We make soft toys for discount chains, with our own plastics shop and sewing hall; motors, springs and fasteners are bought in.
For next year's gift shelf we need a battery-driven plush puppy that walks, wags its tail and barks, for children from three years.

1. Once switched on, it walks forward on four visibly moving legs at 30 mm/s or more on a hard, level floor, until it is switched off.
2. As it walks, its tail wags at least 10° each way and it barks one to three times a second.
3. It is soft to hold, with eyes, nose and tongue, and wears a collar with a shiny slider.
4. It fits a carton 205 × 140 × 150 mm inside, and weighs no more than 240 g with cells.
5. It runs at 3 V on two AA cells (IEC LR6, up to 14.5 × 50.5 mm), which can be reached only with a tool.
6. Eyes, nose and slider each withstand the 70 N pull test for toys.
7. A foot takes 50 N sideways, and 20 N along its stride at any point of that stride.
8. A leg held by a child, or jammed works, must not burn out the motor.
9. A hand squeezing the flanks with 40 N must not stop the works.
10. After a fall from 0.85 m the cells are still shut in.
11. Fibres from the coat stay out of the works.
12. We plan 300,000 a year, at a factory cost of at most €3.20 without cells. Pieces that one tool can make for both sides are welcome.

The designer's answer:

## What the numbers ask for

Four legs, a tail and a bark at this cost mean one motor, so everything hangs on one crankshaft. At about one turn a second, 30 mm/s needs 30 mm of progress a turn, or 15 mm from each of two strokes.

The hard load cases are a child's hands: a foot bent sideways, a leg held, and a leg pushed just when its crank stands at a dead point.

## Choices that shape the puppy

| Question | Chosen | Rejected, and why |
|---|---|---|
| Progress | Rocking legs with one-way rollers in the feet | Plain feet push back as much as forward. Feet carried round by cranks need a 10 mm throw for a 20 mm stride, and a second crankshaft |
| Motor's place | Along the body | Across it, can and shaft take 25.1 + 11.8 = 36.9 mm; the shells leave 32.2 |
| Reduction | Crown gear and two spur stages | A 50:1 worm at about 40% efficiency gives some 0.05 N m at stall, hardly above the clutch |
| Bark | Bellows and reed, worked by a cam | Sound board and speaker add bought parts and wiring to a tight cost |
| Hips | Hollow posts moulded on the shells | Two 4 mm steel axles, 65 mm long, add 13 g and two pieces |

The cells lie side by side in the belly, 29 mm wide in the same 32.2 mm. The gearbox is held between the shells just above the bay, and the bellows lies in the head.

## From motor to crank

A 130-size motor turns an 8-tooth pinion on a 24-tooth crown gear; then 10 leaves drive 36 teeth, and 10 drive 46. That is 3 × 3.6 × 4.6 = 49.7 to 1. With 3 V on the motor it would make an estimated 2,900 rpm loaded. Fuse and cells take 0.13 A × 2.3 Ω = 0.3 V of that, which leaves about 2,550 rpm, or 51 rpm at the crank.

Walking, wagging and barking need an estimated 0.018 N m. At stall, motor, fuse and cells pass 3 V / (5.7 + 2 + 0.3 Ω) = 0.38 A, or about 2.5 mN m; through the gears, at some 65%, that is 0.08 N m. A slip clutch sits between them. A 9 N spring presses four 45° face teeth together at 2.4 mm mean radius, and with friction they ride over near 0.04 N m. A held leg therefore slips the clutch at about 4 N on the foot at mid stroke. If the gears themselves jam, 0.38 A exceeds the resettable fuse's 0.34 A trip. Once the cells are below 0.34 × 8 = 2.7 V it may not trip, and the stalled motor takes up to 0.34² × 5.7 = 0.66 W.

## Legs that gain ground

Each crank has a 3 mm throw. The front leg is driven 18 mm below its hip and the rear leg 15 mm above, which rocks both about 12° each way. With the roller locked, a stroke gains 2 × 42 × sin 12° + 6.2 × 0.42 = 20 mm. The ratchet's 12 teeth can lose 3 mm of it. That leaves 34 to 40 mm a turn.

At the front leg's worst dead point, 20 N on the foot puts 20 × 47 / 12 = 78 N into the link, and the clutch can't help. A flat acetal strip, 5 × 2 mm and 41.7 mm long, buckles at about 53 N. A rib 2.1 mm high raises that to about 240 N. The same 78 N, acting 11 mm outside the bearing, bends the 3 mm hexagon shaft with about 300 MPa if the steel takes it all. Soft C10C yields at about 200 to 250 MPa and would stay bent, so the shaft is cold-drawn C45, which yields at about 500 MPa.

Sideways, 50 N × 48 mm meets the hip post at its root, 9 mm outside and 5.1 inside: 2,400 / 64 = 38 MPa. An arch inside the shell ties the root to the battery bay. The leg's shank comes out about as high. This is close to what ABS bears.

## Wag and bark

A bent wire runs from the left rear leg, 20 mm above its hip, to a 9 mm arm under the tail. The tail's core is a coil spring, so it bends when pulled.

Two snails on the output gear lift a lever by 1.8 mm. Its arms of 12.6 and 39 mm make that about 5.5 mm at the bellows. When the cam drops, a spring pulls the bellows open and air sounds the reed, twice a turn.

## Skin, covers and things a child pulls

Side covers shut in cranks and links, and carry the coat. A prop on each reaches the shell, so that a grip can't press the cover onto the crank. Each leg sleeve has a pleat that opens by 6.6 mm; at the seam the leg moves up to 5.8 mm.

Eyes and nose have ridged stems with lock washers behind the plush. The washer's four fingers bear on about 3.3 mm² of ridge: 70 / 3.3 = 21 MPa, about half of ABS's yield. The slider's two end bars, 2.4 × 0.8 mm over a 7.4 mm slot, see about 125 MPa, which rules out plastic and suits zinc, which yields above 200 MPa.

## Materials and processes at 300,000 a year

| Pieces | Material | Process and what it asks |
|---|---|---|
| Shells, side covers, door, gearbox, legs, foot covers | ABS | Injection moulding; 0.9 to 1.7 mm general walls, draft, parting across the dog except for the door |
| Gears, cranks, links, rollers, pawls, levers | Acetal | Injection moulding; gates kept off running faces, or given room there |
| Head core | PP | Injection moulding |
| Eyes, nose / lock washers | ABS / PA6 | Injection moulding; slides for the stems |
| Tyres | TPE | Moulded, stretched on |
| Bellows | LDPE | Blow moulding |
| Slider | Zinc | Die casting, plated |
| Crankshaft | C45 steel | Cold drawn as a hexagon, cut to length |
| Tail rod, coil springs | Stainless 304 | Bent, coiled |
| Contacts | Spring steel, nickel-plated | Stamped |
| Coat, collar | Plush, ribbon | Cut, shaped, sewn |
| Tongue, paw pads | Felt, foam | Die cut |

The cost aim decides the bearings too: outside the motor, all are plain plastic bores, with no metal bushes. One front leg, one rear leg and one foot cover serve both sides.

Bought parts are motor, switch, fuse, capacitor, reed, gear pins, screws, door nut, screw keeper, filling and cells; coil springs, tail rod, crankshaft, contacts and slider are made outside to our drawings. Three 28 AWG leads stay inside the shells and cross no joint. There are no hoses.

## Building and opening it

1. Lay the bark lever in the gearbox case, push left crank and shaft in from outside, and add gears and motor; screw on its cover, then fit clutch spring and right crank.
2. Put plus and bridge contacts, switch, tail lever with its rod, and gearbox in the left shell, and the minus contact in the right one; solder the leads and close the shells.
3. Fit the feet's rollers and pawls, then legs, links and side covers. The rod is threaded into the left rear leg while that is half way onto its post.
4. Build the head core round the neck post, with spring and bellows, and run the bare mechanism.
5. Glue on the belly panel, fit cells and door, then dress, stuff and sew.

The user opens only the battery door, with one captive M2 screw. Anything deeper means opening a seam.

## Check against the brief

1. **Walk, 30 mm/s:** 29 to 34 mm/s calculated, so the slow end misses. The reduction must be lowered, or a faster motor chosen; to be tested for grip.
2. **Wag and bark:** about 1.7 barks a second calculated; the reed's sound is to be tested. The tail's geometry gives some 25° each way, and an estimated 15° with all play taken up; to be tested.
3. **Soft, with face and collar:** face and collar met. Head, chest, rump and tail are stuffed, but flanks and back are hard just under the plush, so softness is missed there. Before release, a layer of foam must go between them and the coat, clear of the moving legs, and the coat must be cut wider; this adds some mass and cost. Still to be worked out are the foam's thickness, since the coat leaves only about 1.4 mm over the side covers at mid body, and the flanks' new cut where they meet leg sleeves and collar.
4. **Size and mass:** under 180 mm long, about 124 over the ears and 135 high, met. I planned for 180 g; the pieces add up to an estimated 207 g, still under 240. To be weighed.
5. **Two AA cells, tool needed:** the largest cells take 29 × 50.5 mm in an opening of 29.5 × 51.9, and a screw holds the door: met.
6. **70 N pull:** stems, washers and slider hold by calculation; these, plush and seams are to be tested.
7. **Foot loads:** along the stride, link and shaft hold by calculation, the shaft with some 300 MPa against the 500 at which its C45 yields. Sideways, 38 MPa leaves little margin in ABS, and the notch at the post's 0.4 mm root fillet comes on top. Posts and shanks must get thicker, or a stronger plastic. Both loads are to be tested.
8. **Held leg, jam:** the clutch covers a held leg, but the fuse covers a jam only on fresh cells. A fuse that trips lower must be found, or the motor shown to stand 0.66 W; heating to be tested.
9. **40 N squeeze:** the prop alone buckles near 170 N; the thin cover round it is to be tested.
10. **Fall:** the door has a thick rim and three ribs; to be tested.
11. **Fibres:** shells and side covers enclose the works but for the notches where the legs pass; the head core has slots for the sound, and the feet are open below. To be tested in use; if fibres get in, notches and feet need closer guards.
12. **€3.20:** not costed. The many small pieces are the risk. Mouldings, bought parts, sewing and assembly have yet to be priced.

Two trade-offs remain. The rollers turn freely forward, so the puppy rolls down a slope that it faces. And the sole clears the floor by only 1.8 mm, and about 1.3 mm at the end of a swing, so it wants a hard floor.

The model doesn't have all that is needed before release yet: it still lacks the foam layer, the wider coat, the faster drive, the stronger posts and shanks, and a settled fuse.

design.py (build123d, millimetres) builds the pieces and their assembly, and ends with product, the parts list, where each made piece names the folder of its shop programs. Its other words: bodies: what moves as one, the first standing still; joins: how the copies of a body hold; joints: a tree, each at 0 in the pose drawn; loops: pins that close a linkage; couples: gears, screws, belts and cables; followers: pushed along until they touch; rolls: how it runs on the floor; springs: their two ends; cables: drawn only; order: each copy with the way it comes from, and how far; show: about six seconds of the product at work; along: threaded on before the wire is fixed; slings: cloth or cord fast to two bodies; bends: pressed aside as the other moves; in_place: wound, tied or threaded where it sits; yearly: how many are made in a year; spec: the ratings, loads, sizes and flows of such a product; drives: what moves each axis. Part 1 of 3:

FILE: design.py
"""Walking plush puppy: one motor rocks four legs, wags the tail and squeezes a bark bellows."""
import math
from functools import cache

from build123d import *

# ---------------------------------------------------------------- axes (nose toward -y, the dog's left at +x)
HIP_Y, HIP_Z = 32.5, 48
FOOT_X = 25.7
TAIL_Y, TAIL_Z, TAIL_LEAN, RUMP_LEAN = 43, 75.6, 47, 23  # the elbow of the tail, over its upright pivot
NECK_Y, NECK_Z, NECK_LEAN = -28, 66.7, 26  # middle of the collar's lower edge

# ---------------------------------------------------------------- plush, measured over the pile
PLUSH = 0.6
NECK_R, COLLAR_R, COLLAR_W, COLLAR_T = 32.5, 32.8, 7, 0.5
HEAD_HEM, JAW_LINE, JAW_SLOPE, HEAD_SEAM = 1.2, 8.2, 65, 14  # above the collar's lower edge, and behind the neck's axis
TRUNK_HEM, TRUNK_TOP = 23.5, 84  # the seam over the legs, and the edge inside the head
# Rounded forms of the plush's outside: middle, half sizes, fullness (2 an ellipse, 5 nearly square)
SKULL = (0, -39, 100), (36, 35.5, 35), 2.4
SKULL_SQUARE = 4.7  # fullness of the flat crown, seen from the front
NAPE = (0, 0, 10), (33.2, 33.2, 21), 2.6  # about the neck's axis
MUZZLE = (0, -70, 85.5), (21, 19.5, 12.5), 2.2
LIP = (11, -67, 79), (18, 17, 11.5), 2
CHEEK = (17, -46, 77), (18.5, 20, 14), 2.4
CHIN = (0, -60, 68), (21, 15.5, 8), 2
CHEST = (0, -24, 50), (37.5, 34.5, 31.5), 2.5
BARREL = (0, 2, 49), (35.5, 44, 30), 3.2
RUMP = (0, 26, 49), (35.5, 32, 30), 2.6
THIGH = (FOOT_X, HIP_Y, 26), (12.7, 14.5, 38), 2.2
PAW = (FOOT_X, -2.5, 7.3), (12.8, 15, 7.6), 2.4
SOLE_Z = 1.8
SOLE_SLOPE, SOLE_HOLE = 18, 16  # the sole clears the floor by 1.2 when the leg has swung 15 degrees
PLEAT, PLEAT_GAP, TAIL_PLEAT, TAIL_PLEAT_AT = 3.3, 1, 1.5, 5  # a fold in each sleeve's root opens by twice its depth
PLEAT_R, PLEAT_ROOT_R = 0.9, 0.3  # at its lips and in its groove
# Ear, from tip to root: height, middle x and y, its turn from the y axis, half width, half thickness
EAR = [(68.5, 45, -40, 38, 20, 9), (81, 46.7, -39, 36, 20.5, 9), (93, 47.3, -39, 38, 20.5, 8.5),
       (105, 43.2, -39, 24, 19, 8), (117, 38.5, -39, 11, 17.5, 7.5), (129.5, 33.5, -40, 6, 16, 7.5)]
EAR_SEAM = (44, -40, 99), (1, -0.4, 0.22)  # a point of the plane between its two panels, and its normal
# Tail: distance from the elbow, radius
TAIL = [(0, 6.5), (9, 7.5), (20, 9.5), (32, 10.5), (43, 9.5)]
TAIL_L = 53
EYE_AT, EYE_TURN, EYE_D, EYE_H = (21, -69, 100), 22, 12.5, 5
MOUTH_Z, MOUTH_ARCH, MOUTH_HALF, SEAM_DEPTH, SEAM_W = 67.3, 4.5, 24, 0.9, 3  # the mouth's seam, and the one from the nose down over the chin
NOSE_Y, NOSE_Z = -87, 87

# ---------------------------------------------------------------- face and collar fittings
STEM_D, STEM_L, GROOVE_D = 4.4, 10, 3.6  # safety stems: 70 N bears with 20 MPa on a ridge
RIDGES, RIDGE_PITCH = 4, 0.8  # the washer catches on the second, and the others take up plush from 0 to 2.2 thick
WASHER_D, WASHER_T, FINGER_L, FINGER_SLOT = 12, 2, 4, 1
NOSE_TOP, NOSE_LOBE = ((0, 1.2, -0.8), (8, 4.5, 6.6), 2.2), ((2.5, -2.5, -0.6), (3.3, 3.2, 5.3), 2.2)
NOSTRIL = (3.5, 0.7, 5.4), (1.7, 1.7, 2.3), 2.3
NOSE_GROOVES = [((4, -0.2), (6.3, -2.8)), ((0, -1.8), (0, -3))]  # from each nostril outward, and between the lobes
TONGUE_AT, TONGUE_SLOPE, TONGUE_W, TONGUE_L, TONGUE_T = (0, -77.6, 72.2), 58, 12, 6.8, 1
TONGUE_ROOT, TONGUE_BARB = 5, 2  # sewn in behind the mouth, and wider than it
SLIDER_TURN, SLIDER_W, SLIDER_H, SLIDER_END, SLIDER_PLATE = 37, 15, 10, 9, 7.5  # its rails are bowed
SLIDER_SLOT, SLIDER_BITE = COLLAR_W + 0.4, 0.2  # bars and plate kink the ribbon, which keeps it in place
SLIDER_BAR, SLIDER_BAR_T = 2.4, 0.8  # 70 N on the slider gives 125 MPa in them

# ---------------------------------------------------------------- mouldings in general
WALL, DRAFT, RIB_DRAFT, RIB_T, PLAY = 0.9, 1, 0.6, 1.2, 0.2
STOUT = 1.2  # a wall that carries the gearbox, posts or bearings
EDGE_R, CORNER_R = 0.9, 0.4  # outside and inside
GATE_SCAR = 0.5  # the room that a running piece needs over its gate
SCREW_D, PILOT_D, CLEAR_D = 2.3, 1.8, 2.5  # 2.3 mm thread-forming screws
BOSS_D, BOSS_L, LUG_T, LUG_ROOT, SPIGOT_D, SPIGOT_H = 5, 8, 2.4, 8.4, 3.6, 0.8

# ---------------------------------------------------------------- motor and gears
MOTOR_D, MOTOR_FLATS, MOTOR_L, MOTOR_BOSS, MOTOR_HOLES = 20.4, 15.4, 25.1, 6.15, 12.4  # 130-size can
MOTOR_SHAFT, MOTOR_SHAFT_L, MOTOR_TAG_L = 2, 11.8, 4
MOTOR_TAGS = [(-7.6, -1.7), (7.6, 1.7)]
MODULE, SHIFT, BACKLASH = 0.5, 0.25, 0.06
PINION_TEETH, CROWN_TEETH, LEAVES, MIDDLE_TEETH, OUTPUT_TEETH = 8, 24, 10, 36, 46  # 49.7 to 1
CRANK = Vector(0, 0, 56)
MIDDLE_WAY, CROWN_WAY = 190, 84  # each gear's bearing from the one that it drives
MIDDLE = CRANK + Vector(0, MODULE * (LEAVES + OUTPUT_TEETH) / 2, 0).rotate(Axis.X, MIDDLE_WAY)
CROWN = MIDDLE + Vector(0, MODULE * (LEAVES + MIDDLE_TEETH) / 2, 0).rotate(Axis.X, CROWN_WAY)
MOTOR = Vector(-4.5, 3.5, CROWN.Z)  # middle of its front face
PINION_W, PINION_FLANGE, CROWN_R, CROWN_T, GEAR_W, MIDDLE_W, CAM_W, GEAR_WEB = 4.5, 1.5, 7, 1.4, 2.8, 2.5, 3, 1.2
CROWN_HUB_X, MIDDLE_HUB_X, CROWN_FACE, MIDDLE_X, OUTPUT_HUB_X, OUTPUT_X, CLUTCH_X = -6, -1.5, -1.8, 0.3, -3.5, 6.9, 13.2  # across the dog
CROWN_END, MIDDLE_END = MIDDLE_X + MIDDLE_W + 0.9, OUTPUT_X + GEAR_W + 0.3
PIN_D, PIN_L, PIN_END, PIN_GRIP, GEAR_BORE, HUB_D = 2, 26, 16.2, 0.02, 2.1, 4.4  # ISO 2338 pins, pressed into the case up to PIN_END
SHAFT_FLATS, SHAFT_L, SHAFT_GRIP, OUTPUT_BORE, OUTPUT_HUB = 3, 44, 0.08, 3.6, 5.8  # the hexagon clocks the cranks; the output gear is free on it
JOURNAL_D, BEARING_X, SHOULDER_D = 6, 13.9, 7.6  # each crank's hub runs in the gearbox's wall
# Slip clutch: a spring presses the output gear's face teeth into the left crank's with 9 N, and they ride over at 0.04 N m
CLUTCH_TEETH, CLUTCH_H, CLUTCH_SPRING_D, CLUTCH_WIRE = 4, 0.7, 5.2, 0.6
CLUTCH_SPRING_L = CLUTCH_X + OUTPUT_HUB_X
CAM_LOW, CAM_HIGH = 4.3, 6.1  # two snails, two barks a step: each squeezes the bellows and cocks the return spring, then lets go
CAM_FOOT, CAM_DROP, CAM_DWELL, CAM_RISE = 102, 10, 10, 140  # degrees; the drop slopes, so that the cam can turn backward
CAM_CORES = [(4, 128, 1.8), (3.9, 160, 1.5)]  # radius, angle, diameter
GATE_PAD, GATE_PAD_D = Vector(5.1, 0, 0).rotate(Axis.Z, 144), 1.2  # on the side of a lobe, clear of follower, clutch and bearing
THRUST = 0.05  # the crown gear runs between the bark lever's hub and the cover, with three such gaps in all
BOX_X, BOX_TOP = 16, 74.1  # half the gearbox's width, and its top
BOX_OUTLINE = [(-25, 42.3, 10), (13.7, 42.3, 7), (13.7, 55.9, 0.6), (30.2, 55.9, 2.4), (30.2, BOX_TOP, 2.4), (-25, BOX_TOP, 5)]  # y, z, corner radius
BOX_SCREWS = [(-27.4, 66, 0), (-24.8, 44.6, 40), (22, 53.5, 90)]  # y, z, the way to the wall
BOX_RING, BOX_PEG = 14, (22, 65, 3)  # they locate it in the shells, and the crank passes through the ring's seat
CRADLE_Y, CRADLE_T = (16.5, 24.6), 1.6
BOX_VENTS = [(7, 15, 59, 71), (-8, 0, 66, 71), (-22, -17, 50, 69), (-13, 7, 44.8, 47.8)]  # y and z; they let the motor's heat out under the side covers
BOX_SLOTS = [(-27, -23.2, 52, 61), (12, 15, 48.5, 53.5)]  # y and z, in its end walls

# ---------------------------------------------------------------- cranks, links and legs
THROW, FRONT_ARM, REAR_ARM = 3, 18, 15  # the front leg is driven below its hip, the rear leg above: 12 degrees each way
FRONT_PIN, REAR_PIN = Vector(0, -HIP_Y, HIP_Z - FRONT_ARM), Vector(0, HIP_Y, HIP_Z + REAR_ARM)
FRONT_PHASE = math.degrees(math.atan2(CRANK.Z - FRONT_PIN.Z, HIP_Y)) + 90  # at mid stroke each throw stands square to its link
REAR_PHASE = math.degrees(math.atan2(REAR_PIN.Z - CRANK.Z, HIP_Y)) + 90
FRONT_LINK, REAR_LINK = (math.hypot((joint - CRANK).length, THROW) for joint in (FRONT_PIN, REAR_PIN))
LINK_T, LINK_W, LINK_EYE, LINK_PIN, LINK_SCREW_L = 2, 5, 1.8, 4.6, 5
LINK_RIB, LINK_RIB_H, LINK_RIB_FROM = 1.6, 2.1, 6.5  # a T section: the front link buckles at 240 N, which is 61 N on a foot at the worst dead point
SHEAVE_D, WEB_D, WEB_T = 7, 13.4, 1.4
REAR_LINK_X, FRONT_LINK_X = 25, 27.3
# Each leg rocks on a hollow, tapered post that is moulded on the shell. Inside the shell an arch ties the post's root to the bay
HIP_POST, HIP_CORE, HIP_HUB, HIP_X0, HIP_X1 = 5.6, 5.4, 12, 17.6, 30.6
HIP_ROOT, HIP_TAPER, HIP_CORE_TAPER = 9, 7.8, 6
ARCH_T, ARCH_TOE, ARCH_SLOPE = 1.4, 6.5, 28
LEG_X, LEG_T, SHANK, FOOT_HALF, FOOT_W, FOOT_Z, ANKLE_Z = 19.9, 1.5, 4.9, 8, 8.6, 1.3, 25  # shank and foot are half widths along y
SHANK_X, SHANK_WALL, SHANK_RIB_Z, FOOT_WALL = 27, 2.2, 32, 1.2
FOOT_TOP = [(FOOT_HALF, 16, 3), (SHANK, 22.5, 3), (SHANK, ANKLE_Z, 1.5)]
TOE = 10.3  # the sole is glued to a lip at toe and heel
ROLLER_R, ROLLER_POST, ROLLER_BORE, ROLLER_HUB, TYRE_W, TYRE_SEAT = 6, 3, 3.3, 5.4, 2.3, 8
TYRE_STRETCH = 0.5  # on the diameter; fitted, a tyre is 12.4 across and clears the foot's walls by 0.45
RATCHET_TEETH, RATCHET_ROOT, RATCHET_TIP, RATCHET_W = 12, 4.2, 5.1, 3.2
PAWL_Z, PAWL_POST, PAWL_WAY, FOOT_SCREW_Z = 15, 2.2, 144, 21.5
PAWL_T, PAWL_WEIGHT, PAWL_WEIGHT_D = 2, 3.8, 3.6
PAD_Z, PAD_T = 7, 3

# ---------------------------------------------------------------- body shells, battery bay and switch
SHELL_X, FLOOR_Z, ROOF_Z, BACK_Z, SHELL_END = 17.3, 25.5, 40.4, 76, 46.5
BREAST_Y, BREAST_Z = -35, 56  # the ends of the breast's slope; the head core stands on the flat behind it
HOOD_Y, HOOD_Z, HOOD_TOP, SHELF_T = 51, 60, 72.5, 1.6  # the hood covers the tail's lever
POST_FRONT, POST_REAR, POST_TOP, POST_WALL, POST_SIDE, POST_LIP, LIP_T = -32, -13, 82, 1.8, 2.2, 1.8, 2.4  # the neck post
SHELL_WINDOWS = [  # y, z, corner radius: for the gear pins' bosses, for lightness, and for the tail rod; the side covers close them
    [(-25.5, 44, 2), (-9.5, 44, 2), (-9.5, 68.5, 2), (-16, 68.5, 2), (-25.5, 63.5, 2)], [(9.5, 44, 2), (25.5, 44, 2), (25.5, 61, 2), (9.5, 61, 2)],
    [(-6, 65.5, 2), (9, 65.5), (9, 63.5, 1), (18.5, 63.5, 2), (18.5, 71, 2), (-6, 71, 2)], [(26, 61.8, 2), (45, 61.8, 1), (44.6, 66.5, 3), (42, 70, 3), (26, 70, 2)],
    [(39, 44, 2), (44.5, 44, 2), (44.5, 58, 2), (39, 58, 2)], [(-44.5, 44, 2), (-39, 44, 2), (-39, 54, 2), (-44.5, 54, 2)],
    *[[(y0, 30, 2), (y1, 30, 2), (y1, 38, 2), (y0, 38, 2)] for y0, y1 in ((-24, -13), (-11, 11), (13, 24))]]
FLAT_WINDOWS = [(-3, 28, BACK_Z, 14), (-18, 9, ROOF_Z, 14), (-43, -37.5, ROOF_Z, 13)]  # y, z, half width; the gearbox closes those in the back and over the bay
SHELL_SCREWS = [(-31.7, 37, 0), (-40.8, 70.7, -30), (SHELL_END + 2.4, 50, 180), (SHELL_END + 2.4, 33, 180)]
SIDE_X, SIDE_EDGE, SIDE_TOP, SIDE_PROP = 33.5, 8, 72.3, (2, 43)  # the side covers give the trunk its shape, and shut in cranks, links and hips
SIDE_OUTLINE = [(0.3 - SHELL_END, FLOOR_Z + 0.1, 8.5), (SHELL_END - 0.3, FLOOR_Z + 0.1, 8.5), (SHELL_END - 0.3, SIDE_TOP, 12), (-12, SIDE_TOP, 20), (0.3 - SHELL_END, 55, 10)]
SIDE_SOCKET, SIDE_TAB, LEG_ROOM, LEG_NOTCH_Z = 1.8, 1.5, 11.2, 31
BAY_Y, OPENING_X, OPENING_Y = 28, 14.8, 26.2
CELL_RIB_Y, CELL_STOP_Z, CELL_FLOAT = 12, 38.2, 0.4  # ledges stop each cell before it can overbend a leaf
CELL_D, CELL_L, CELL_PIP, CELL_X, CELL_Z = 14.3, 50.3, 1.2, 7.4, 32.8  # IEC LR6 (AA), 14.5 x 50.5 at most
DOOR_X, DOOR_T, DOOR_EAR, DOOR_FORK, DOOR_SLIDE, CUP_R, CUP_BORE, CUP_Z = 16, 1.7, 6, 8, 1.6, 3.4, 4.6, 27.1
DOOR_END, DOOR_SIDE = 13.6, 23.6  # its corners are cut back for the leg sleeves
DOOR_RAIL, DOOR_RIB = 3, 4.5  # the cells rest on the door: these and its thick rim keep it hooked when the toy is dropped
LABEL_W, LABEL_L, LABEL_DEPTH = 28, 44, 0.8
HOOK_Y, HOOK_W, HOOK_L, HOOK_T = 33.4, 9, 1.3, 1.5
KEEPER_D, KEEPER_T = 4, 0.5
NUT_Y, NUT_SEAT, NUT_Z, NUT_FLATS, NUT_H = -34, CUP_Z + KEEPER_T, 28.9, 4, 1.6  # ISO 4032 M2
SWITCH_Y, SWITCH_L, SWITCH_W, SWITCH_H, SWITCH_TRAVEL, SWITCH_PITCH, SWITCH_PIN = 38.9, 11.6, 4, 5, 2.5, 2.5, 3.2
SWITCH_Z, SWITCH_LEVER, LEDGE_T = FLOOR_Z + WALL + 0.05, 4, 1.4
FUSE_AT = SWITCH_PITCH + 0.55, SWITCH_Y - 2.5, SWITCH_Z + SWITCH_H + 1.75
CONTACT_T, CONTACT_H, CONTACT_LEG, CONTACT_BEND = 0.2, 12.7, 1.2, 0.8
CONTACT_IN, CONTACT_OUT, CONTACT_Y, CONTACT_Z = 1.2, 16, 27.7, 27.15
LEAF_ROOT, LEAF_W, LEAF_LEAN, LEAF_SLOT, LEAF_GAP = 2, 5, 23, 1.2, 1.2
LEAF_FREE = 12  # each leaf stands proud, so that it still presses on the shortest cell; the strip under its root twists as part of the spring
TAG_W, TAG_H, TAG_HOLE, TAG_KNEE, TAG_BEND = 3, 3.6, 1.4, 10.3, 1.2
BELLY_T, BELLY_Z = PLUSH, TRUNK_HEM + PLEAT_GAP + PLUSH
BELLY_WINDOW = [(DOOR_EAR + 0.3, -40.4), (DOOR_EAR + 0.3, -31), (DOOR_END, -31), (DOOR_X + PLAY, -DOOR_SIDE - DOOR_SLIDE), (DOOR_X + PLAY, DOOR_SIDE),
                (DOOR_END, 29.4), (DOOR_FORK + 0.3, 29.4), (DOOR_FORK + 0.3, 36.5), (3.5, 41)]

# ---------------------------------------------------------------- tail, bark and head core
TAIL_SHAFT, TAIL_ARM, TAIL_ARM_W, TAIL_ARM_T, TAIL_ARM_Z, TAIL_COLLAR = 4, 9, 4, 2, 65.8, 5.6
TAIL_ARM_BACK, TAIL_HEEL = 1.2, 9  # the arm lies behind the pivot; its heel meets the hood before arm and rod can come into line
TAIL_SPRING_D, TAIL_WIRE, TAIL_SPRING_L, TAIL_SPRING_AT, TAIL_SEAT, TAIL_WAD = 5.4, 0.7, 20, 3, 6, 14
ROD_D, ROD_BEND, ROD_HOLE, ROD_END, ROD_Z, ROD_KNEE = 1.2, 1.3, 1.5, 3.5, HIP_Z + 20, 35.5
ROD_TIP, LEG_KINK, LEVER_KINK = 2.4, 40, 30  # beyond each hole the wire is kinked by no more than will thread through it
ROD_Y = TAIL_Y + TAIL_ARM_BACK
ROD_KINKS = Vector(LEG_X + LEG_T + 0.5, HIP_Y, ROD_Z), Vector(TAIL_ARM, ROD_Y, TAIL_ARM_Z - TAIL_ARM_T / 2)
ROD = [ROD_KINKS[0] + Vector(ROD_TIP, 0, 0).rotate(Axis.Z, -LEG_KINK), ROD_KINKS[0],
       (LEG_X - ROD_BEND, HIP_Y, ROD_Z), (LEG_X - ROD_BEND, ROD_KNEE, ROD_Z), (TAIL_ARM, ROD_Y - ROD_END, ROD_Z),
       (TAIL_ARM, ROD_Y, ROD_Z), ROD_KINKS[1], ROD_KINKS[1] + Vector(0, 0, -ROD_TIP).rotate(Axis.Y, -LEVER_KINK)]
LEVER_X, LEVER_T, FORK_Y, FORK_R, FORK_T, FOLLOWER_R = 10.3, 3, -22, 7.8, 1.6, 1
LEVER_STOP = -13.6  # the edge of its slot keeps the loose lever within reach of the cam's lead-in
SPRING_Z, SPRING_D, SPRING_WIRE, SPRING_L, SPRING_PEG = 87, 6, 0.4, 11, 1.6  # in the head, between the lever's stem and the left core
SPRING_X, SPRING_Y = LEVER_X + LEVER_T / 2, FORK_Y - SPRING_L
BELLOWS_Z, BELLOWS_D, BELLOWS_WAIST, BELLOWS_L, BELLOWS_FOLDS, BELLOWS_WALL = 104, 23, 13, 26, 8, 0.3
BELLOWS_NECK, BELLOWS_NECK_L, BEAD_AT, SOUND_HOLE = 10.4, 7.5, 2.6, 5  # the neck is wider than the parison, and a blow pin sizes its bore
REED_D, BUTTON_D, BUTTON_L = 10, 16.4, 4  # the lever's fork holds the button on the closed end
FORK_DROP, FORK_PLAY = 1.7, 0.6  # the fork sinks and leans as it swings: its slot and the button's groove allow for that
CORE_Y, CORE_Z, CORE_R, CORE_X, CORE_EDGE, CORE_WALL, CORE_FLOOR = -36.5, 104, 22.3, 18.8, 12.8, WALL, 3.2
BOWL_WALL = 0.7  # the bowl only shields the bellows, and is thinner than the stem under it
CORE_BAND, CORE_BAND_T = 83, 2.2  # the thick band round the post, which takes a pull on the head
CORE_WELLS = 5, 3.2  # over the screws' heads, and over their pilots
CORE_SLOTS, CORE_SLOT_PITCH, CORE_SLOT_W, CORE_SLOT_L = 4, 5, 3.2, 18  # they let the bark out under the ears
CORE_SCREWS = [(CORE_Y, 120.5), (-41, 88)]
CROWN_WAD_Z, WAD_X, WAD_Z = 113, 13, 28.5

NECK = Plane((0, NECK_Y, NECK_Z), x_dir=(1, 0, 0), z_dir=(0, -math.sin(math.radians(NECK_LEAN)), math.cos(math.radians(NECK_LEAN))))
TAIL_AXIS = Plane((0, TAIL_Y, TAIL_Z), x_dir=(1, 0, 0), z_dir=(0, math.sin(math.radians(TAIL_LEAN)), math.cos(math.radians(TAIL_LEAN))))
TAIL_ROOT = Plane(TAIL_AXIS.offset(-0.3).origin, x_dir=(1, 0, 0), z_dir=(0, math.sin(math.radians(RUMP_LEAN)), math.cos(math.radians(RUMP_LEAN))))
EAR_PLANE = Plane(EAR_SEAM[0], z_dir=EAR_SEAM[1])
UP = Align.CENTER, Align.CENTER, Align.MIN
DOWN = Align.CENTER, Align.CENTER, Align.MAX


def sin(degrees):
    return math.sin(math.radians(degrees))


def cos(degrees):
    return math.cos(math.radians(degrees))


# ---------------------------------------------------------------- sculpting: sections round blended forms, and lofts through them
def form(p, shape, front=None, plan=None):
    """How far p lies outside a rounded form. front: another fullness in that view; plan: another in the upright views, while the plan keeps its own."""
    middle, half, n = shape
    x, y, z = (abs(a - b) / c for a, b, c in zip(p, middle, half))
    if front:
        x, z = (x**front + z**front) ** (1 / front), 0
    if plan:
        x, y, n = (x**n + y**n) ** (1 / n), 0, plan
    return ((x**n + y**n + z**n) ** (1 / n) - 1) * min(half)


def blend(a, b, width):
    """Two forms joined by a fillet."""
    return min(a, b) - max(width - abs(a - b), 0) ** 3 / (6 * width**2)


def scoop(a, b, width):
    """The first form less the second, with a round edge."""
    return -blend(-a, b, width)


def fade(distance, near, far):
    """1 within near, 0 beyond far, and smooth between."""
    share = min(max((far - distance) / (far - near), 0), 1)
    return share**2 * (3 - 2 * share)


def furrow(distance, width):
    """1 on a line, and nearly 0 at twice width from it."""
    return math.exp(-((distance / width) ** 2))


def from_line(p, start, end):
    """How far a point of the plane lies from a straight line between two others."""
    run, out = complex(*end) - complex(*start), complex(*p) - complex(*start)
    return abs(out - run * min(max((out / run).real, 0), 1))


def on_neck(p):
    """Distance from the neck's axis, and height along it."""
    y, z = p[1] - NECK_Y, p[2] - NECK_Z
    return math.hypot(p[0], y * cos(NECK_LEAN) + z * sin(NECK_LEAN)), z * cos(NECK_LEAN) - y * sin(NECK_LEAN)


def head(p):
    p = abs(p[0]), p[1], p[2]
    out, up = on_neck(p)
    square = SKULL[2] + (SKULL_SQUARE - SKULL[2]) * max(1 - ((p[1] - SKULL[0][1]) / SKULL[1][1]) ** 2, 0)
    skull = blend(form(p, SKULL, front=square), form((out, 0, up), NAPE), 3)
    skull = blend(blend(skull, scoop(form(p, CHEEK), up - JAW_LINE + 1.5, 5), 4), form(p, CHIN), 6)
    lips = blend(form(p, LIP), form((-p[0], p[1], p[2]), LIP), 1.5)
    muzzle = scoop(blend(form(p, MUZZLE), lips, 5), p[1] - NOSE_Y, 2)  # flat under the nose
    seat = 0.8 * ((p[0] - EYE_AT[0]) * sin(EYE_TURN) - (p[1] - EYE_AT[1]) * cos(EYE_TURN))
    from_eye = math.dist(p, EYE_AT)
    skull += (seat - skull) * fade(from_eye, 5.5, 16.5)  # the eye's washer draws the plush flat
    crease = max(math.exp(-((p[2] - 67) ** 2 + p[0] ** 2 / 6) / 90), 0.9 * fade(from_eye, 5, 20))
    mouth = furrow(p[2] - MOUTH_Z - MOUTH_ARCH * furrow(p[0], 8), SEAM_W) * fade(p[0], MOUTH_HALF - 8, MOUTH_HALF + 2)
    middle = furrow(p[0], SEAM_W) * fade(abs(p[2] - MOUTH_Z - MOUTH_ARCH), 7, 11)
    seams = SEAM_DEPTH * (mouth + middle - mouth * middle) * fade(p[1], -60, -52)
    return blend(skull, muzzle, 8 - 5 * crease) + seams  # soft all round, creased at the mouth and under the eyes


def trunk(p):
    p = abs(p[0]), p[1], p[2]
    barrel = blend(blend(form(p, CHEST, front=3.4), form(p, RUMP, front=3.2), 3), form(p, BARREL, front=3.8), 5)
    body = blend(barrel, form((p[0], abs(p[1]), p[2]), THIGH, plan=4), 5 + 4 * min(max(37 - p[0], 0) / 10, 1))
    out, up = on_neck(p)
    shoulder = 1 - 0.8 * fade(p[1], -45, -37) - 4 * math.tanh((out - NECK_R + PLUSH) / 5)  # it falls away from the collar, most in front
    return scoop(body, shoulder - up, 7)


def leg(p):
    shin = scoop(form((p[0] + FOOT_X, p[1] + HIP_Y, max(p[2], THIGH[0][2])), THIGH), p[2] - 4, 12)
    instep = 2 + min(max(p[2] - 8, 0) / 2, 4) * min(max(-p[1], 0) / 14, 1)
    sole = math.hypot(SOLE_Z, p[1] * sin(SOLE_SLOPE) / cos(SOLE_SLOPE))
    return scoop(blend(shin, form((p[0] + FOOT_X, p[1], p[2]), PAW), instep), p[2] - sole, 1.5)


def ear_row(z):
    """The ear's sizes at a height, on a smooth curve through its rows."""
    z = min(max(z, EAR[0][0] - 2), EAR[-1][0] + 2)
    shares = [math.prod((z - other[0]) / (row[0] - other[0]) for other in EAR if other is not row) for row in EAR]
    return [sum(share * size for share, size in zip(shares, sizes)) for sizes in zip(*EAR)][1:]


def ear(p):
    x, y, turn, wide, thick = ear_row(p[2])
    x, y, z = p[0] - x, p[1] - y, (2 * p[2] - EAR[0][0] - EAR[-1][0]) / (EAR[-1][0] - EAR[0][0])
    across = math.hypot((x * sin(turn) + y * cos(turn)) / wide, (x * cos(turn) - y * sin(turn)) / thick)
    return scoop(((across**2.4 + abs(z) ** 6) ** (1 / 2.4) - 1) * 6, head(p), 3)


def surface(shape, start, way, reach=70):
    """Where a line from inside leaves a shape, and the outward normal there."""
    near, far = 0, reach
    for _ in range(17):
        t = (near + far) / 2
        p = [a + t * b for a, b in zip(start, way)]
        near, far = (t, far) if shape(p) < 0 else (near, t)
    slope = [shape([a + 0.2 * (i == k) for i, a in enumerate(p)]) - shape([a - 0.2 * (i == k) for i, a in enumerate(p)]) for k in range(3)]
    return Vector(p), Vector(slope).normalized()


def head_line(u, turn):
    """Start and direction of the line to a point of a section: u runs from the first section to the last, and turn round it."""
    tilt = 1 + 178 * (0.55 * u + 0.45 * u**3)
    return (0, -44, NOSE_Z), (sin(tilt) * sin(turn), -cos(tilt), sin(tilt) * cos(turn))


def trunk_line(u, turn):
    rise = 89 * max(u - 0.35, 0) / 0.65
    start = 15 * math.tanh(2 * sin(turn)) * cos(rise), 32 * math.sin(cos(turn) * 1.3) * cos(rise), 22 + 46 * u - 18 * u**2
    return start, (cos(rise) * sin(turn), cos(rise) * cos(turn), sin(rise))


def leg_line(u, turn):
    tilt = 5 + 85 * sin(min(u / 0.8, 1) * 90)
    return (4 * sin(tilt) * sin(turn), 6 * sin(tilt) * cos(turn) - 1, 6 + 20 * u**3), (sin(tilt) * sin(turn), sin(tilt) * cos(turn), -cos(tilt))


def ear_line(u, turn):
    tilt = 3 + 174 * u
    z = (EAR[0][0] + EAR[-1][0]) / 2 - 0.5 - ((EAR[-1][0] - EAR[0][0]) / 2 - 5) * cos(tilt)
    x, y, heading, wide, thick = ear_row(z)
    along = 0.6 * wide * cos(turn) * sin(tilt)
    return (x + 2 * u + along * sin(heading), y + along * cos(heading), z), (sin(tilt) * sin(heading + turn), sin(tilt) * cos(heading + turn), -cos(tilt))


def outline(ring):
    """A smooth closed line through points, in four quarters."""
    step, count = len(ring) // 4, len(ring)
    way = [(8 * (ring[(k + 1) % count] - ring[k - 1]) - ring[(k + 2) % count] + ring[k - 2]) / 12 for k in range(count)]
    return Wire([Edge.make_spline((ring + ring)[k:k + step + 1], [way[k], way[(k + step) % count]], parameters=list(range(step + 1)), scale=False)
                 for k in range(0, count, step)])


@cache
def sections(shape, line, count, round_about):
    return [[surface(shape, *line(i / (count - 1), 360 * k / round_about)) for k in range(round_about)] for i in range(count)]


@cache
def sculpt(shape, line, count, round_about, wall=0):
    """The loft through a shape's sections; with wall, the smaller loft inside it."""
    rings = [[p - normal * wall for p, normal in ring] for ring in sections(shape, line, count, round_about)]
    for end in (0, -1):  # the two end sections are flat
        ring = rings[end]
        middle = sum(ring, Vector()) / len(ring)
        normal = sum(((a - middle).cross(b - middle) for a, b in zip(ring, ring[1:])), Vector()).normalized()
        rings[end] = [p - normal * normal.dot(p - middle) for p in ring]
    return Solid.make_loft([outline(ring) for ring in rings])


def head_form(wall=0):
    return sculpt(head, head_line, 52, 64, wall)


def ear_form(wall=0):
    return sculpt(ear, ear_line, 32, 40, wall)


def neck_stub(wall=0):
    """The flanks' neck, which runs on inside the head."""
    with BuildPart() as stub:
        with BuildSketch(Plane(NECK.origin, x_dir=NECK.y_dir, z_dir=(1, 0, 0))):
            radius = NECK_R - PLUSH - wall
            Polygon((0, -7), (radius, -7), (radius, JAW_LINE), (radius - 6, 42), (0, 42), align=None)
        revolve(axis=Axis(NECK.origin, NECK.z_dir))
    return stub.part


@cache
def trunk_form(wall=0):
    return sculpt(trunk, trunk_line, 34, 88, wall) + neck_stub(wall)


def leg_form(wall=0):
    return sculpt(leg, leg_line, 26, 32, wall)


@cache
def tail_form(wall=0):
    with BuildPart() as body:
        with BuildSketch(Plane.XZ):
            with BuildLine():
                side = Spline(*[(r - wall, z) for z, r in TAIL], (0, TAIL_L - wall), tangents=((0.1, 1), (-1, 0)))
                Polyline(side @ 1, (0, -9), (TAIL[0][1] - wall, -9), side @ 0)
            make_face()
            with Locations((TAIL[0][1] + 0.5 - TAIL_PLEAT - wall, TAIL_PLEAT_AT)):  # the groove of its pleat
                Rectangle(5, PLEAT_GAP + 2 * wall, align=(Align.MIN, Align.CENTER), mode=Mode.SUBTRACT)
            corners = vertices().filter_by_position(Axis.Y, TAIL_PLEAT_AT - 2, TAIL_PLEAT_AT + 2).sort_by(Axis.X)
            fillet(corners[:2], PLEAT_ROOT_R + wall)
            fillet(corners[2:], PLEAT_R - wall)
        revolve(axis=Axis.Z)
    return body.part


@cache
def head_pad(wall=0):
    """The head about the neck's axis, drawn in under the jaw to a band that the collar hides."""
    radius, jaw = NECK_R - wall, JAW_LINE + wall * sin(JAW_SLOPE / 2) / cos(JAW_SLOPE / 2)
    with BuildPart() as body:
        add(NECK.to_local_coords(head_form(wall)))
        with Locations((0, 0, JAW_LINE + 2)):
            Cylinder(radius + 0.3, JAW_LINE + 8, align=DOWN)
        with BuildSketch(Plane.XZ):
            Polygon((0, -5), (radius, -5), (radius, jaw), (radius + 50 * sin(JAW_SLOPE), jaw + 50 * cos(JAW_SLOPE)), (radius + 50, 90), (0, 90), align=None)
            fillet(vertices().sort_by_distance((radius, jaw))[0], 1.2 + wall)
        revolve(axis=Axis.Z, mode=Mode.INTERSECT)
    return body.part


@cache
def head_skin():
    return head_pad() - head_pad(PLUSH)


def on_x(x, y, z, turn=0, way=1):
    """The place of a piece whose z runs across the dog."""
    return Plane((x, y, z), x_dir=(0, cos(turn), sin(turn)), z_dir=(way, 0, 0)).location


EYES = [Plane((s * EYE_AT[0], *EYE_AT[1:]), z_dir=(s * sin(EYE_TURN), -cos(EYE_TURN), 0)) for s in (1, -1)]
NOSE = Plane((0, NOSE_Y, NOSE_Z), x_dir=(1, 0, 0), z_dir=(0, -1, 0))
TONGUE = Plane(TONGUE_AT, x_dir=(1, 0, 0), z_dir=(0, -sin(TONGUE_SLOPE), cos(TONGUE_SLOPE)))
MOUTH = Plane(NECK.location.inverse() * TONGUE.location * Location((0, 0, TONGUE_T / 2), (90, 0, 0)))
MOUTH_W, MOUTH_REACH = TONGUE_W + 0.4, 4
SLIDER = NECK.location * Rot(0, 0, SLIDER_TURN) * Plane((0, 0, SLIDER_SLOT / 2), x_dir=(1, 0, 0), z_dir=(0, -1, 0)).location
RIGHT_EAR_PLANE = Plane(*[(-x, y, z) for x, y, z in (EAR_PLANE.origin, -EAR_PLANE.x_dir, EAR_PLANE.z_dir)])


def both_sides(half):
    """The corners of a symmetric outline, from those on one side."""
    return [*half, *((-u, *rest) for u, *rest in half[::-1] if abs(u) > 0.01)]


# ---------------------------------------------------------------- plush pieces
def make_face_panel():
    with BuildPart() as panel:
        add(head_skin())
        split(bisect_by=Plane.XY.offset(HEAD_HEM))
        split(bisect_by=Plane.XZ.offset(-HEAD_SEAM))
        with Locations(*[NECK.location.inverse() * seat.location for seat in (*EYES, NOSE)]):
            Cylinder(STEM_D / 2, 6, mode=Mode.SUBTRACT)
        with BuildSketch(MOUTH):
            SlotOverall(MOUTH_W, TONGUE_T)
        extrude(amount=MOUTH_REACH, both=True, mode=Mode.SUBTRACT)
    return panel.part


def make_nape_panel():
    with BuildPart() as panel:
        add(head_skin())
        split(bisect_by=Plane.XY.offset(HEAD_HEM))
        split(bisect_by=Plane.XZ.offset(-HEAD_SEAM), keep=Keep.BOTTOM)
    return panel.part


@cache
def make_left_flank():
    with BuildPart() as panel:
        add(trunk_form())
        add(trunk_form(PLUSH), mode=Mode.SUBTRACT)
        with Locations((0.01, 0, TRUNK_HEM)):
            Box(60, 200, TRUNK_TOP - TRUNK_HEM, align=(Align.MIN, Align.CENTER, Align.MIN), mode=Mode.INTERSECT)
        with Locations(TAIL_AXIS.location):
            Cylinder(TAIL[0][1], 12, mode=Mode.SUBTRACT)
    return panel.part


def mirrored(piece):
    with BuildPart() as other:
        add(piece.mirror(Plane.YZ))
    return other.part


def make_right_flank():
    return mirrored(make_left_flank())


@cache
def ear_panel(keep):
    with BuildPart() as panel:
        add(EAR_PLANE.to_local_coords(ear_form()))
        add(EAR_PLANE.to_local_coords(ear_form(PLUSH)), mode=Mode.SUBTRACT)
        split(bisect_by=Plane.XY, keep=keep)
    return panel.part


def make_left_ear():
    return ear_panel(Keep.TOP)


def make_left_ear_lining():
    return ear_panel(Keep.BOTTOM)


def make_right_ear():
    return mirrored(make_left_ear())


def make_right_ear_lining():
    return mirrored(make_left_ear_lining())


def shin_outline(less):
    ring = [surface(leg, (0, 0, TRUNK_HEM), (cos(turn), sin(turn), 0)) for turn in range(0, 360, 15)]
    return Face(outline([Vector(*tuple(p - normal * less)[:2]) for p, normal in ring]))


def leg_last(wall=0):
    """The leg with the groove of its pleat; the pleat's upper fold lies inside the flank and under the belly."""
    low, high = TRUNK_HEM - wall, TRUNK_HEM + PLEAT_GAP + wall
    with BuildPart() as last:
        add(leg_form(wall))
        split(bisect_by=Plane.XY.offset(low), keep=Keep.BOTTOM)
        fillet(last.edges().group_by(Axis.Z)[-1], PLEAT_R - wall)
        extrude(Pos(0, 0, low) * shin_outline(PLEAT + wall), high - low, dir=(0, 0, 1))
        fold = Solid.extrude(Pos(0, 0, high) * shin_outline(PLUSH + wall), (0, 0, 5))
        add(fold.fillet(PLEAT_R - wall, fold.edges().group_by(Axis.Z)[0]))
        shelves = last.faces().filter_by(Plane.XY).filter_by_position(Axis.Z, low - 0.01, high + 0.01)
        fillet([edge for shelf in shelves for edge in shelf.inner_wires()[0].edges()], PLEAT_ROOT_R + wall)
    return last.part


def make_leg_sleeve():
    with BuildPart() as sleeve:
        add(leg_last())
        split(bisect_by=Plane.XY.offset(BELLY_Z), keep=Keep.BOTTOM)
        add(leg_last(PLUSH), mode=Mode.SUBTRACT)
        Cylinder(SOLE_HOLE / 2, PAD_Z, align=UP, mode=Mode.SUBTRACT)
    return sleeve.part


def tail_pad(wall=0):
    """The tail over the plane of its seam."""
    return TAIL_ROOT.to_local_coords(TAIL_AXIS.from_local_coords(tail_form(wall)))


def make_tail_sleeve():
    with BuildPart() as sleeve:
        add(tail_pad())
        add(tail_pad(PLUSH), mode=Mode.SUBTRACT)
        split(bisect_by=Plane.XY)
    return sleeve.part


def belly_outline():
    """It meets the flanks' hems, and reaches round each leg as far as the leg swings."""
    def hem(x, y, way):
        p, normal = surface(trunk, (x, y, BELLY_Z), way)
        return tuple(p - normal * (PLUSH + PLAY))[:2]

    inside, near, far = LEG_X - 0.5, HIP_Y - LEG_ROOM, HIP_Y + LEG_ROOM
    front, rear = ([hem(k * (FOOT_X + 3) / 6, end * HIP_Y, (0, end, 0)) for k in range(7)] for end in (-1, 1))
    side = [hem(0, k * near / 5, (1, 0, 0)) for k in range(-5, 6)]
    notch = lambda end: [(front[-1][0], end * far), (inside, end * far), (inside, end * near)]
    return both_sides([*front, *notch(-1), *side, *notch(1)[::-1], *rear[::-1]])


def make_belly_panel():
    with BuildPart() as panel:
        with BuildSketch():
            Polygon(*belly_outline(), align=None)
            Polygon(*both_sides(BELLY_WINDOW), align=None, mode=Mode.SUBTRACT)  # for the door and the switch
        extrude(amount=BELLY_T)
    return panel.part


@cache
def head_wad():
    """The room in the head, round its core and the flanks' neck. Under the ears it stays unstuffed, and the wad round it spans the plush."""
    front, back, top = CORE_Y - CORE_R, CORE_Y + CORE_R, CORE_Z + CORE_R - 1
    under_ear = rounded([(front, TRUNK_TOP), (back, TRUNK_TOP), (back, top, CORE_R - 1), (front, top, CORE_R - 1)])
    with BuildPart() as wad:
        add(NECK.location * head_pad(PLUSH))
        split(bisect_by=NECK.offset(JAW_LINE))
        add(neck_stub(-PLAY).split(Plane.XY.offset(TRUNK_TOP + 0.2), keep=Keep.BOTTOM), mode=Mode.SUBTRACT)
        add([core_block(), core_block().mirror(Plane.YZ)], mode=Mode.SUBTRACT)
        add([across(under_ear, s * WAD_X, s * 50, 0) for s in (1, -1)], mode=Mode.SUBTRACT)
    return wad.part


def face_zone():
    return across(oblong(NOSE_Y - 5, CORE_Y, 0, CROWN_WAD_Z), -50, 50, 0)


def make_face_filling():
    with BuildPart() as wad:  # muzzle, cheeks and chin
        add(head_wad())
        add(face_zone(), mode=Mode.INTERSECT)
        with Locations(*[seat.location for seat in (*EYES, NOSE)]):
            Cylinder(WASHER_D / 2 + 0.5, 2 * (PLUSH + WASHER_T + PLAY), mode=Mode.SUBTRACT)
            Cylinder(STEM_D / 2 + 1.5, 2 * STEM_L + 1, mode=Mode.SUBTRACT)
        with Locations(TONGUE.location):
            Box(TONGUE_W + 3 * TONGUE_BARB, 2 * TONGUE_ROOT + 1, 3 * TONGUE_T, mode=Mode.SUBTRACT)
    return wad.part


def make_crown_filling():
    with BuildPart() as wad:  # crown and nape
        add(head_wad())
        split(bisect_by=Plane.XY.offset(TRUNK_TOP + 1))
        add(face_zone(), mode=Mode.SUBTRACT)
    return wad.part


def trunk_wad(*zones):
    """What the trunk's plush holds of some zones, each a side view from x0 to x1, less the shells' lugs."""
    with BuildPart() as wad:
        add([across(rounded(side), x0, x1, 0) for side, x0, x1 in zones])
        add([pin(y, z, -BOSS_L, BOSS_L, LUG_ROOT, 0) for y, z, _ in SHELL_SCREWS], mode=Mode.SUBTRACT)
        add(trunk_form(PLUSH), mode=Mode.INTERSECT)
    return wad.part


def make_chest_filling():
    side, front = SHELL_X + PLAY + CORE_BAND_T, [(-80, TRUNK_TOP), (-80, WAD_Z), (-SHELL_END, WAD_Z)]
    breast = [*front, (-SHELL_END, BREAST_Z), (BREAST_Y, BACK_Z)]
    shoulder = [*front, SIDE_OUTLINE[-1][:2], SIDE_OUTLINE[-2][:2], (POST_REAR, TRUNK_TOP)]
    with BuildPart() as wad:  # breast and shoulders, up to the collar's upper edge
        add(trunk_wad((breast, -side, side), (shoulder, side, 50), (shoulder, -side, -50)))
        split(bisect_by=NECK.offset(COLLAR_W), keep=Keep.BOTTOM)
    return wad.part


def make_rump_filling():
    rump = [(SHELL_END, WAD_Z), (70, WAD_Z), (70, TAIL_ARM_Z), (HOOD_Y, TAIL_ARM_Z), (HOOD_Y, HOOD_Z), (SHELL_END, HOOD_Z - 5)]
    return trunk_wad((rump, -50, 50))


def make_tail_filling():
    with BuildPart() as wad:
        add(tail_form(PLUSH))
        split(bisect_by=Plane.XY.offset(TAIL_WAD))
        Cylinder(TAIL_SPRING_D / 2 - 0.3, TAIL_SPRING_AT + TAIL_SPRING_L, align=UP, mode=Mode.SUBTRACT)  # stuffed tight round the spring
    return wad.part


# ---------------------------------------------------------------- face and collar
def stem(root):
    """A safety stem from its root inside an eye or the nose, with a row of ridges."""
    outer, groove = STEM_D / 2, GROOVE_D / 2
    catches = [-PLUSH - WASHER_T - FINGER_L - 0.05 - (k - 1) * RIDGE_PITCH for k in range(RIDGES)]
    ridges = [corner for z in catches for corner in ((outer, z + RIDGE_PITCH - 0.15), (groove, z), (outer, z))]
    with BuildPart() as pin:
        with BuildSketch(Plane.XZ):
            Polygon((0, root), (outer, root), *ridges, (outer, catches[-1] - 0.3), (groove - 0.2, -STEM_L), (0, -STEM_L), align=None)
        revolve(axis=Axis.Z)
    return pin.part


def make_eye():
    with BuildPart() as eye:
        with BuildSketch(Plane.XZ):
            with BuildLine():
                ball = (EYE_D**2 / 4 + EYE_H**2) / (2 * EYE_H)
                RadiusArc((EYE_D / 2, 0), (0, EYE_H), -ball)
                Polyline((0, EYE_H), (0, 3), (STEM_D / 2 + 1.1, 3), (EYE_D / 2 - 1.5, 0), (EYE_D / 2, 0))
            make_face()
        revolve(axis=Axis.Z)
        add(stem(3.4))
    return eye.part


def nose(p):
    p = abs(p[0]), p[1], p[2]
    lobes = blend(form(p, NOSE_LOBE), form((-p[0], p[1], p[2]), NOSE_LOBE), 0.5)
    grooves = 0.35 * max(furrow(from_line(p[:2], *groove), 0.7) for groove in NOSE_GROOVES)
    return scoop(blend(form(p, NOSE_TOP), lobes, 1) + grooves, form(p, NOSTRIL), 1.2)


def nose_line(u, turn):
    tilt = 2 + 176 * (u + 0.05 * sin(360 * u))
    return (3.5 * cos(tilt), 0.4, -1), (cos(tilt), sin(tilt) * cos(turn + 45), sin(tilt) * sin(turn + 45))


def make_nose():
    with BuildPart() as snout:
        add(sculpt(nose, nose_line, 53, 72))
        split(bisect_by=Plane.XY)
        with BuildSketch():  # cored from behind
            with Locations((0, 0.3)):
                Ellipse(5.8, 3.7)
        extrude(amount=2, mode=Mode.SUBTRACT)
        add(stem(2.5))
    return snout.part


def washer_bore():
    """It clears the ridges, but for a hook at each finger's tip."""
    with BuildPart() as funnel:
        with BuildSketch(Plane.XZ):
            tips = -WASHER_T - FINGER_L
            Polygon((0, 0), (STEM_D / 2 + 0.2, 0), (STEM_D / 2 + 0.03, tips + RIDGE_PITCH - 0.2), (GROOVE_D / 2 + 0.02, tips), (0, tips), align=None)
        revolve(axis=Axis.Z)
    return funnel.part


def make_lock_washer():
    with BuildPart() as washer:
        Cylinder(WASHER_D / 2, WASHER_T, align=DOWN)
        with Locations((0, 0, -WASHER_T)):
            Cone(STEM_D / 2 + 0.85, STEM_D / 2 + 1.2, FINGER_L, align=DOWN)  # four fingers spring over the ridges
            Box(WASHER_D, FINGER_SLOT, FINGER_L, align=DOWN, mode=Mode.SUBTRACT)
            Box(FINGER_SLOT, WASHER_D, FINGER_L, align=DOWN, mode=Mode.SUBTRACT)
        add(washer_bore(), mode=Mode.SUBTRACT)
    return washer.part

def tongue_outline():
    half = TONGUE_W / 2
    lip = TONGUE.to_local_coords(surface(head, TONGUE.from_local_coords((half, 3, TONGUE_T / 2)), -TONGUE.y_dir, 12)[0]).Y
    barb = half + TONGUE_BARB
    with BuildSketch() as shape:
        with BuildLine():
            root = Polyline(*both_sides([(-half, lip), (-half, lip + PLUSH), (-barb, lip + PLUSH), (-barb, TONGUE_ROOT)]))
            Spline(root @ 1, (0.72 * half, 1.4 - TONGUE_L), (0, -TONGUE_L), (-0.72 * half, 1.4 - TONGUE_L), root @ 0)
        make_face()
    return shape.sketch


def make_tongue():
    with BuildPart() as tongue:
        extrude(tongue_outline(), TONGUE_T, dir=(0, 0, 1))
    return tongue.part


def make_collar():
    with BuildPart() as ribbon:
        with BuildSketch():
            Circle(COLLAR_R + COLLAR_T)
            Circle(COLLAR_R, mode=Mode.SUBTRACT)
        extrude(amount=COLLAR_W)
    return ribbon.part


def slider_arc(inner, outer, width):
    """A piece of the ring round the neck, cut square to the slider."""
    with BuildSketch(Plane.XZ) as arc:
        Circle(outer)
        Circle(inner, mode=Mode.SUBTRACT)
        Rectangle(width, 2 * outer, align=(Align.CENTER, Align.MIN), mode=Mode.INTERSECT)
    return arc.sketch


def make_slider():
    bars, over, window = COLLAR_R + SLIDER_BITE, COLLAR_R + COLLAR_T + 1.1, (SLIDER_W - SLIDER_PLATE) / 2 - SLIDER_BAR
    under, half = bars - SLIDER_BAR_T, SLIDER_W / 2
    with BuildPart() as slider:
        with BuildSketch():  # the rails are bevelled underneath, where they lie in the pile
            Polygon(*[(r, s * y) for s in (1, -1) for r, y in ((under, SLIDER_SLOT / 2), (over - 0.8, SLIDER_H / 2 + 0.1), (over, SLIDER_H / 2 + 0.1))[::s]], align=None)
        revolve(axis=Axis.Y)
        with BuildSketch():
            with BuildLine():
                rails = [ThreePointArc((-half, s * SLIDER_END / 2), (0, s * SLIDER_H / 2), (half, s * SLIDER_END / 2)) for s in (1, -1)]
                for end in (0, 1):
                    Line(rails[0] @ end, rails[1] @ end)
            make_face()
            fillet(vertices(), 0.5)
        extrude(amount=over + 1, mode=Mode.INTERSECT)
        with BuildSketch():
            with GridLocations(SLIDER_PLATE + window, 0, 2, 1):
                SlotOverall(SLIDER_SLOT, window, rotation=90)
        extrude(amount=over + 1, mode=Mode.SUBTRACT)
        middle = SLIDER_PLATE + window  # the ribbon runs over the end bars, and under the plate
        extrude(slider_arc(bars, over + 1, SLIDER_W + 1) - slider_arc(under, over + 2, middle), SLIDER_SLOT / 2, both=True, mode=Mode.SUBTRACT)
        extrude(slider_arc(under - 1, COLLAR_R + COLLAR_T - SLIDER_BITE, middle), SLIDER_SLOT / 2, both=True, mode=Mode.SUBTRACT)
    return slider.part


# ---------------------------------------------------------------- features of the pieces that part across the dog
PILOT_MOUTH = PILOT_D + 0.08  # drafted to size at half its depth


def rounded(corners):
    """A flat outline from corners (u, v) or (u, v, radius)."""
    with BuildSketch() as shape:
        Polygon(*[corner[:2] for corner in corners], align=None)
        for corner in corners:
            if len(corner) > 2:
                fillet(shape.vertices().sort_by_distance(corner[:2])[0], corner[2])
    return shape.sketch.face()


def oblong(y0, y1, z0, z1, radius=0):
    return rounded([(y, z, radius) if radius else (y, z) for y, z in ((y0, z0), (y1, z0), (y1, z1), (y0, z1))])


def inset(face, wall):
    return Face(face.outer_wire().offset_2d(-wall))


def across(face, x0, x1, draft=RIB_DRAFT, edge=0):
    """A side-view outline drawn from x0 to x1, smaller toward x1; edge rounds its far end."""
    face = Plane.YZ.offset(x0) * face
    face = face if face.normal_at().X * (x1 - x0) > 0 else -face
    way = Vector(x1 - x0, 0, 0)
    body = Solid.extrude_taper(face, way, draft) if draft else Solid.extrude(face, way)
    return body.fillet(edge, body.faces().sort_by(Axis((0, 0, 0), way))[-1].edges()) if edge else body


def pin(y, z, x0, x1, d, draft=RIB_DRAFT):
    """A boss or core pin, d across at x0 and smaller toward x1."""
    at, length = Plane((x0, y, z), z_dir=(x1 - x0, 0, 0)), abs(x1 - x0)
    return Solid.make_cone(d / 2, d / 2 - length * math.tan(math.radians(draft)), length, at) if draft else Solid.make_cylinder(d / 2, length, at)


def lead_in(y, z, x, way, d, size=0.3):
    """The chamfer at the mouth of a hole that runs along way."""
    return Solid.make_cone(d / 2 + size, d / 2 - 0.1, size + 0.1, Plane((x, y, z), z_dir=(way, 0, 0)))


def lug(y, z, toward, x, length):
    """A screw lug that stands outside a wall and joins it; a thin one widens toward the wall."""
    root = LUG_ROOT if length == LUG_T else BOSS_D
    with BuildSketch() as shape:
        with Locations(Location((y, z), toward)):
            Circle(BOSS_D / 2)
            Polygon((0, -BOSS_D / 2), (3.4, -root / 2), (3.4, root / 2), (0, BOSS_D / 2), align=None)
    return across(shape.sketch.face(), x, x + length)


def fasten(screws, x, pilots):
    """Cores the lugs of the part being built: pilots with locating spigots, or clearance holes with their seats."""
    for y, z, *_ in screws:
        if pilots:
            add(pin(y, z, x, x - SPIGOT_H, SPIGOT_D, 5))
            add(pin(y, z, x - SPIGOT_H, x + BOSS_L - 1, PILOT_MOUTH), mode=Mode.SUBTRACT)
        else:
            add(pin(y, z, x, x + SPIGOT_H + 0.1, SPIGOT_D + 0.1, 5), mode=Mode.SUBTRACT)
            add(pin(y, z, x, x + LUG_T, CLEAR_D, 0), mode=Mode.SUBTRACT)


# ---------------------------------------------------------------- body shells
SHELL_IN, BAY_END, SIDE_IN = SHELL_X - STOUT, BAY_Y + STOUT, SIDE_X - WALL
SWITCH_POCKET, SWITCH_BACK = SWITCH_L / 2 + 0.15, SWITCH_Y + SWITCH_W / 2 + 0.1
CUP_ROOM = NUT_Y - CUP_R - DOOR_SLIDE - PLAY, NUT_Y + CUP_R + PLAY
RUMP_SIDE = [(SHELL_END, HOOD_Z - 5, 3), (HOOD_Y, HOOD_Z, 3), (HOOD_Y, HOOD_TOP, 6), (TAIL_Y - 5, HOOD_TOP, 3), (TAIL_Y - 11, BACK_Z, 3)]


def chamber():
    """The side view of the room for the gearbox and the tail's lever."""
    return inset(rounded([(SHELL_END, ROOF_Z, 2), *RUMP_SIDE, (BREAST_Y, BACK_Z, 2), (-SHELL_END, BREAST_Z, 8), (-SHELL_END, ROOF_Z, 2)]), STOUT)


@cache
def shell_block():
    """The outside of a body shell. Its floor runs on past the bay at both ends, and the belly panel is glued to it."""
    post = [(POST_REAR, BACK_Z), (POST_REAR, POST_TOP), (POST_FRONT, POST_TOP), (POST_FRONT, BACK_Z)]
    side = rounded([(-SHELL_END, FLOOR_Z, 1.4), (SHELL_END, FLOOR_Z, 1.4), *RUMP_SIDE, *post, (BREAST_Y, BACK_Z, 1), (-SHELL_END, BREAST_Z, 8)])
    with BuildPart() as block:
        add(across(side, 0, SHELL_X, DRAFT, CORNER_R))
        for end in (-1, 1):
            pocket = oblong(*sorted((end * (BAY_END - 0.15), end * (SHELL_END - WALL - 0.3))), FLOOR_Z + WALL + 0.3, ROOF_Z + 0.15, 0.6)
            add(across(pocket, SHELL_X, 0), mode=Mode.SUBTRACT)
        lip = BACK_Z + CORE_FLOOR + PLAY  # holds the head core down
        add(across(oblong(POST_FRONT - POST_LIP, POST_REAR + POST_LIP, lip, lip + LIP_T), 0, SHELL_X))
        add(across(oblong(OPENING_Y, SWITCH_BACK + STOUT, FLOOR_Z + 0.5, ROOF_Z + 0.5), 0, SWITCH_POCKET + STOUT))  # switch housing
        nut, top = NUT_Y - NUT_FLATS / 2 - WALL, NUT_Z + NUT_H + 1.2
        housing = [(CUP_ROOM[0] - WALL, FLOOR_Z + 0.5), (-BAY_Y, FLOOR_Z + 0.5), (-BAY_Y, top), (nut, top), (nut, NUT_Z), (CUP_ROOM[0] - WALL, NUT_Z)]
        add(across(rounded(housing), 0, CUP_R + PLAY + WALL))
    return block.part


def floor_slot(y0, y1, half_width, draft=0):
    return across(oblong(y0, y1, FLOOR_Z - 1, FLOOR_Z + WALL + 1), 0, half_width, draft)


def hip_cores():
    return [pin(y, HIP_Z, SHELL_IN, SIDE_IN - 7.5, HIP_CORE, HIP_CORE_TAPER) for y in (-HIP_Y, HIP_Y)]


def hip_arch(y):
    """The post's root inside the shell. It stands on the roof, with one leg over the bay's end wall, and its end slopes."""
    half = HIP_Y - BAY_Y
    arch = lambda half: rounded([(y - half, ROOF_Z + 0.5), (y + half, ROOF_Z + 0.5), (y + half, HIP_Z + half, half - 0.1), (y - half, HIP_Z + half, half - 0.1)])
    slope = Plane((ARCH_TOE, y, ROOF_Z + STOUT), z_dir=(-cos(ARCH_SLOPE), 0, sin(ARCH_SLOPE)))
    hollow = across(arch(half - ARCH_T), 0, SHELL_IN)
    return (across(arch(half), SHELL_IN, ARCH_TOE) - hollow).split(slope, keep=Keep.BOTTOM)


def side_tabs():
    """Tabs that stand inside the side cover's rim: two on its floor, one under its top and one under its slope."""
    rim = inset(rounded(SIDE_OUTLINE), WALL + 0.1)
    band = rim - inset(rim, WALL)
    spans = [(y - 4, y + 4, z - 4, z + 4) for y, z in ((-15, FLOOR_Z), (15, FLOOR_Z), (22, SIDE_TOP), (-32, 61))]
    return [across((band & oblong(*span)).face(), SHELL_X - 0.3, SHELL_X + SIDE_TAB, 0) for span in spans]
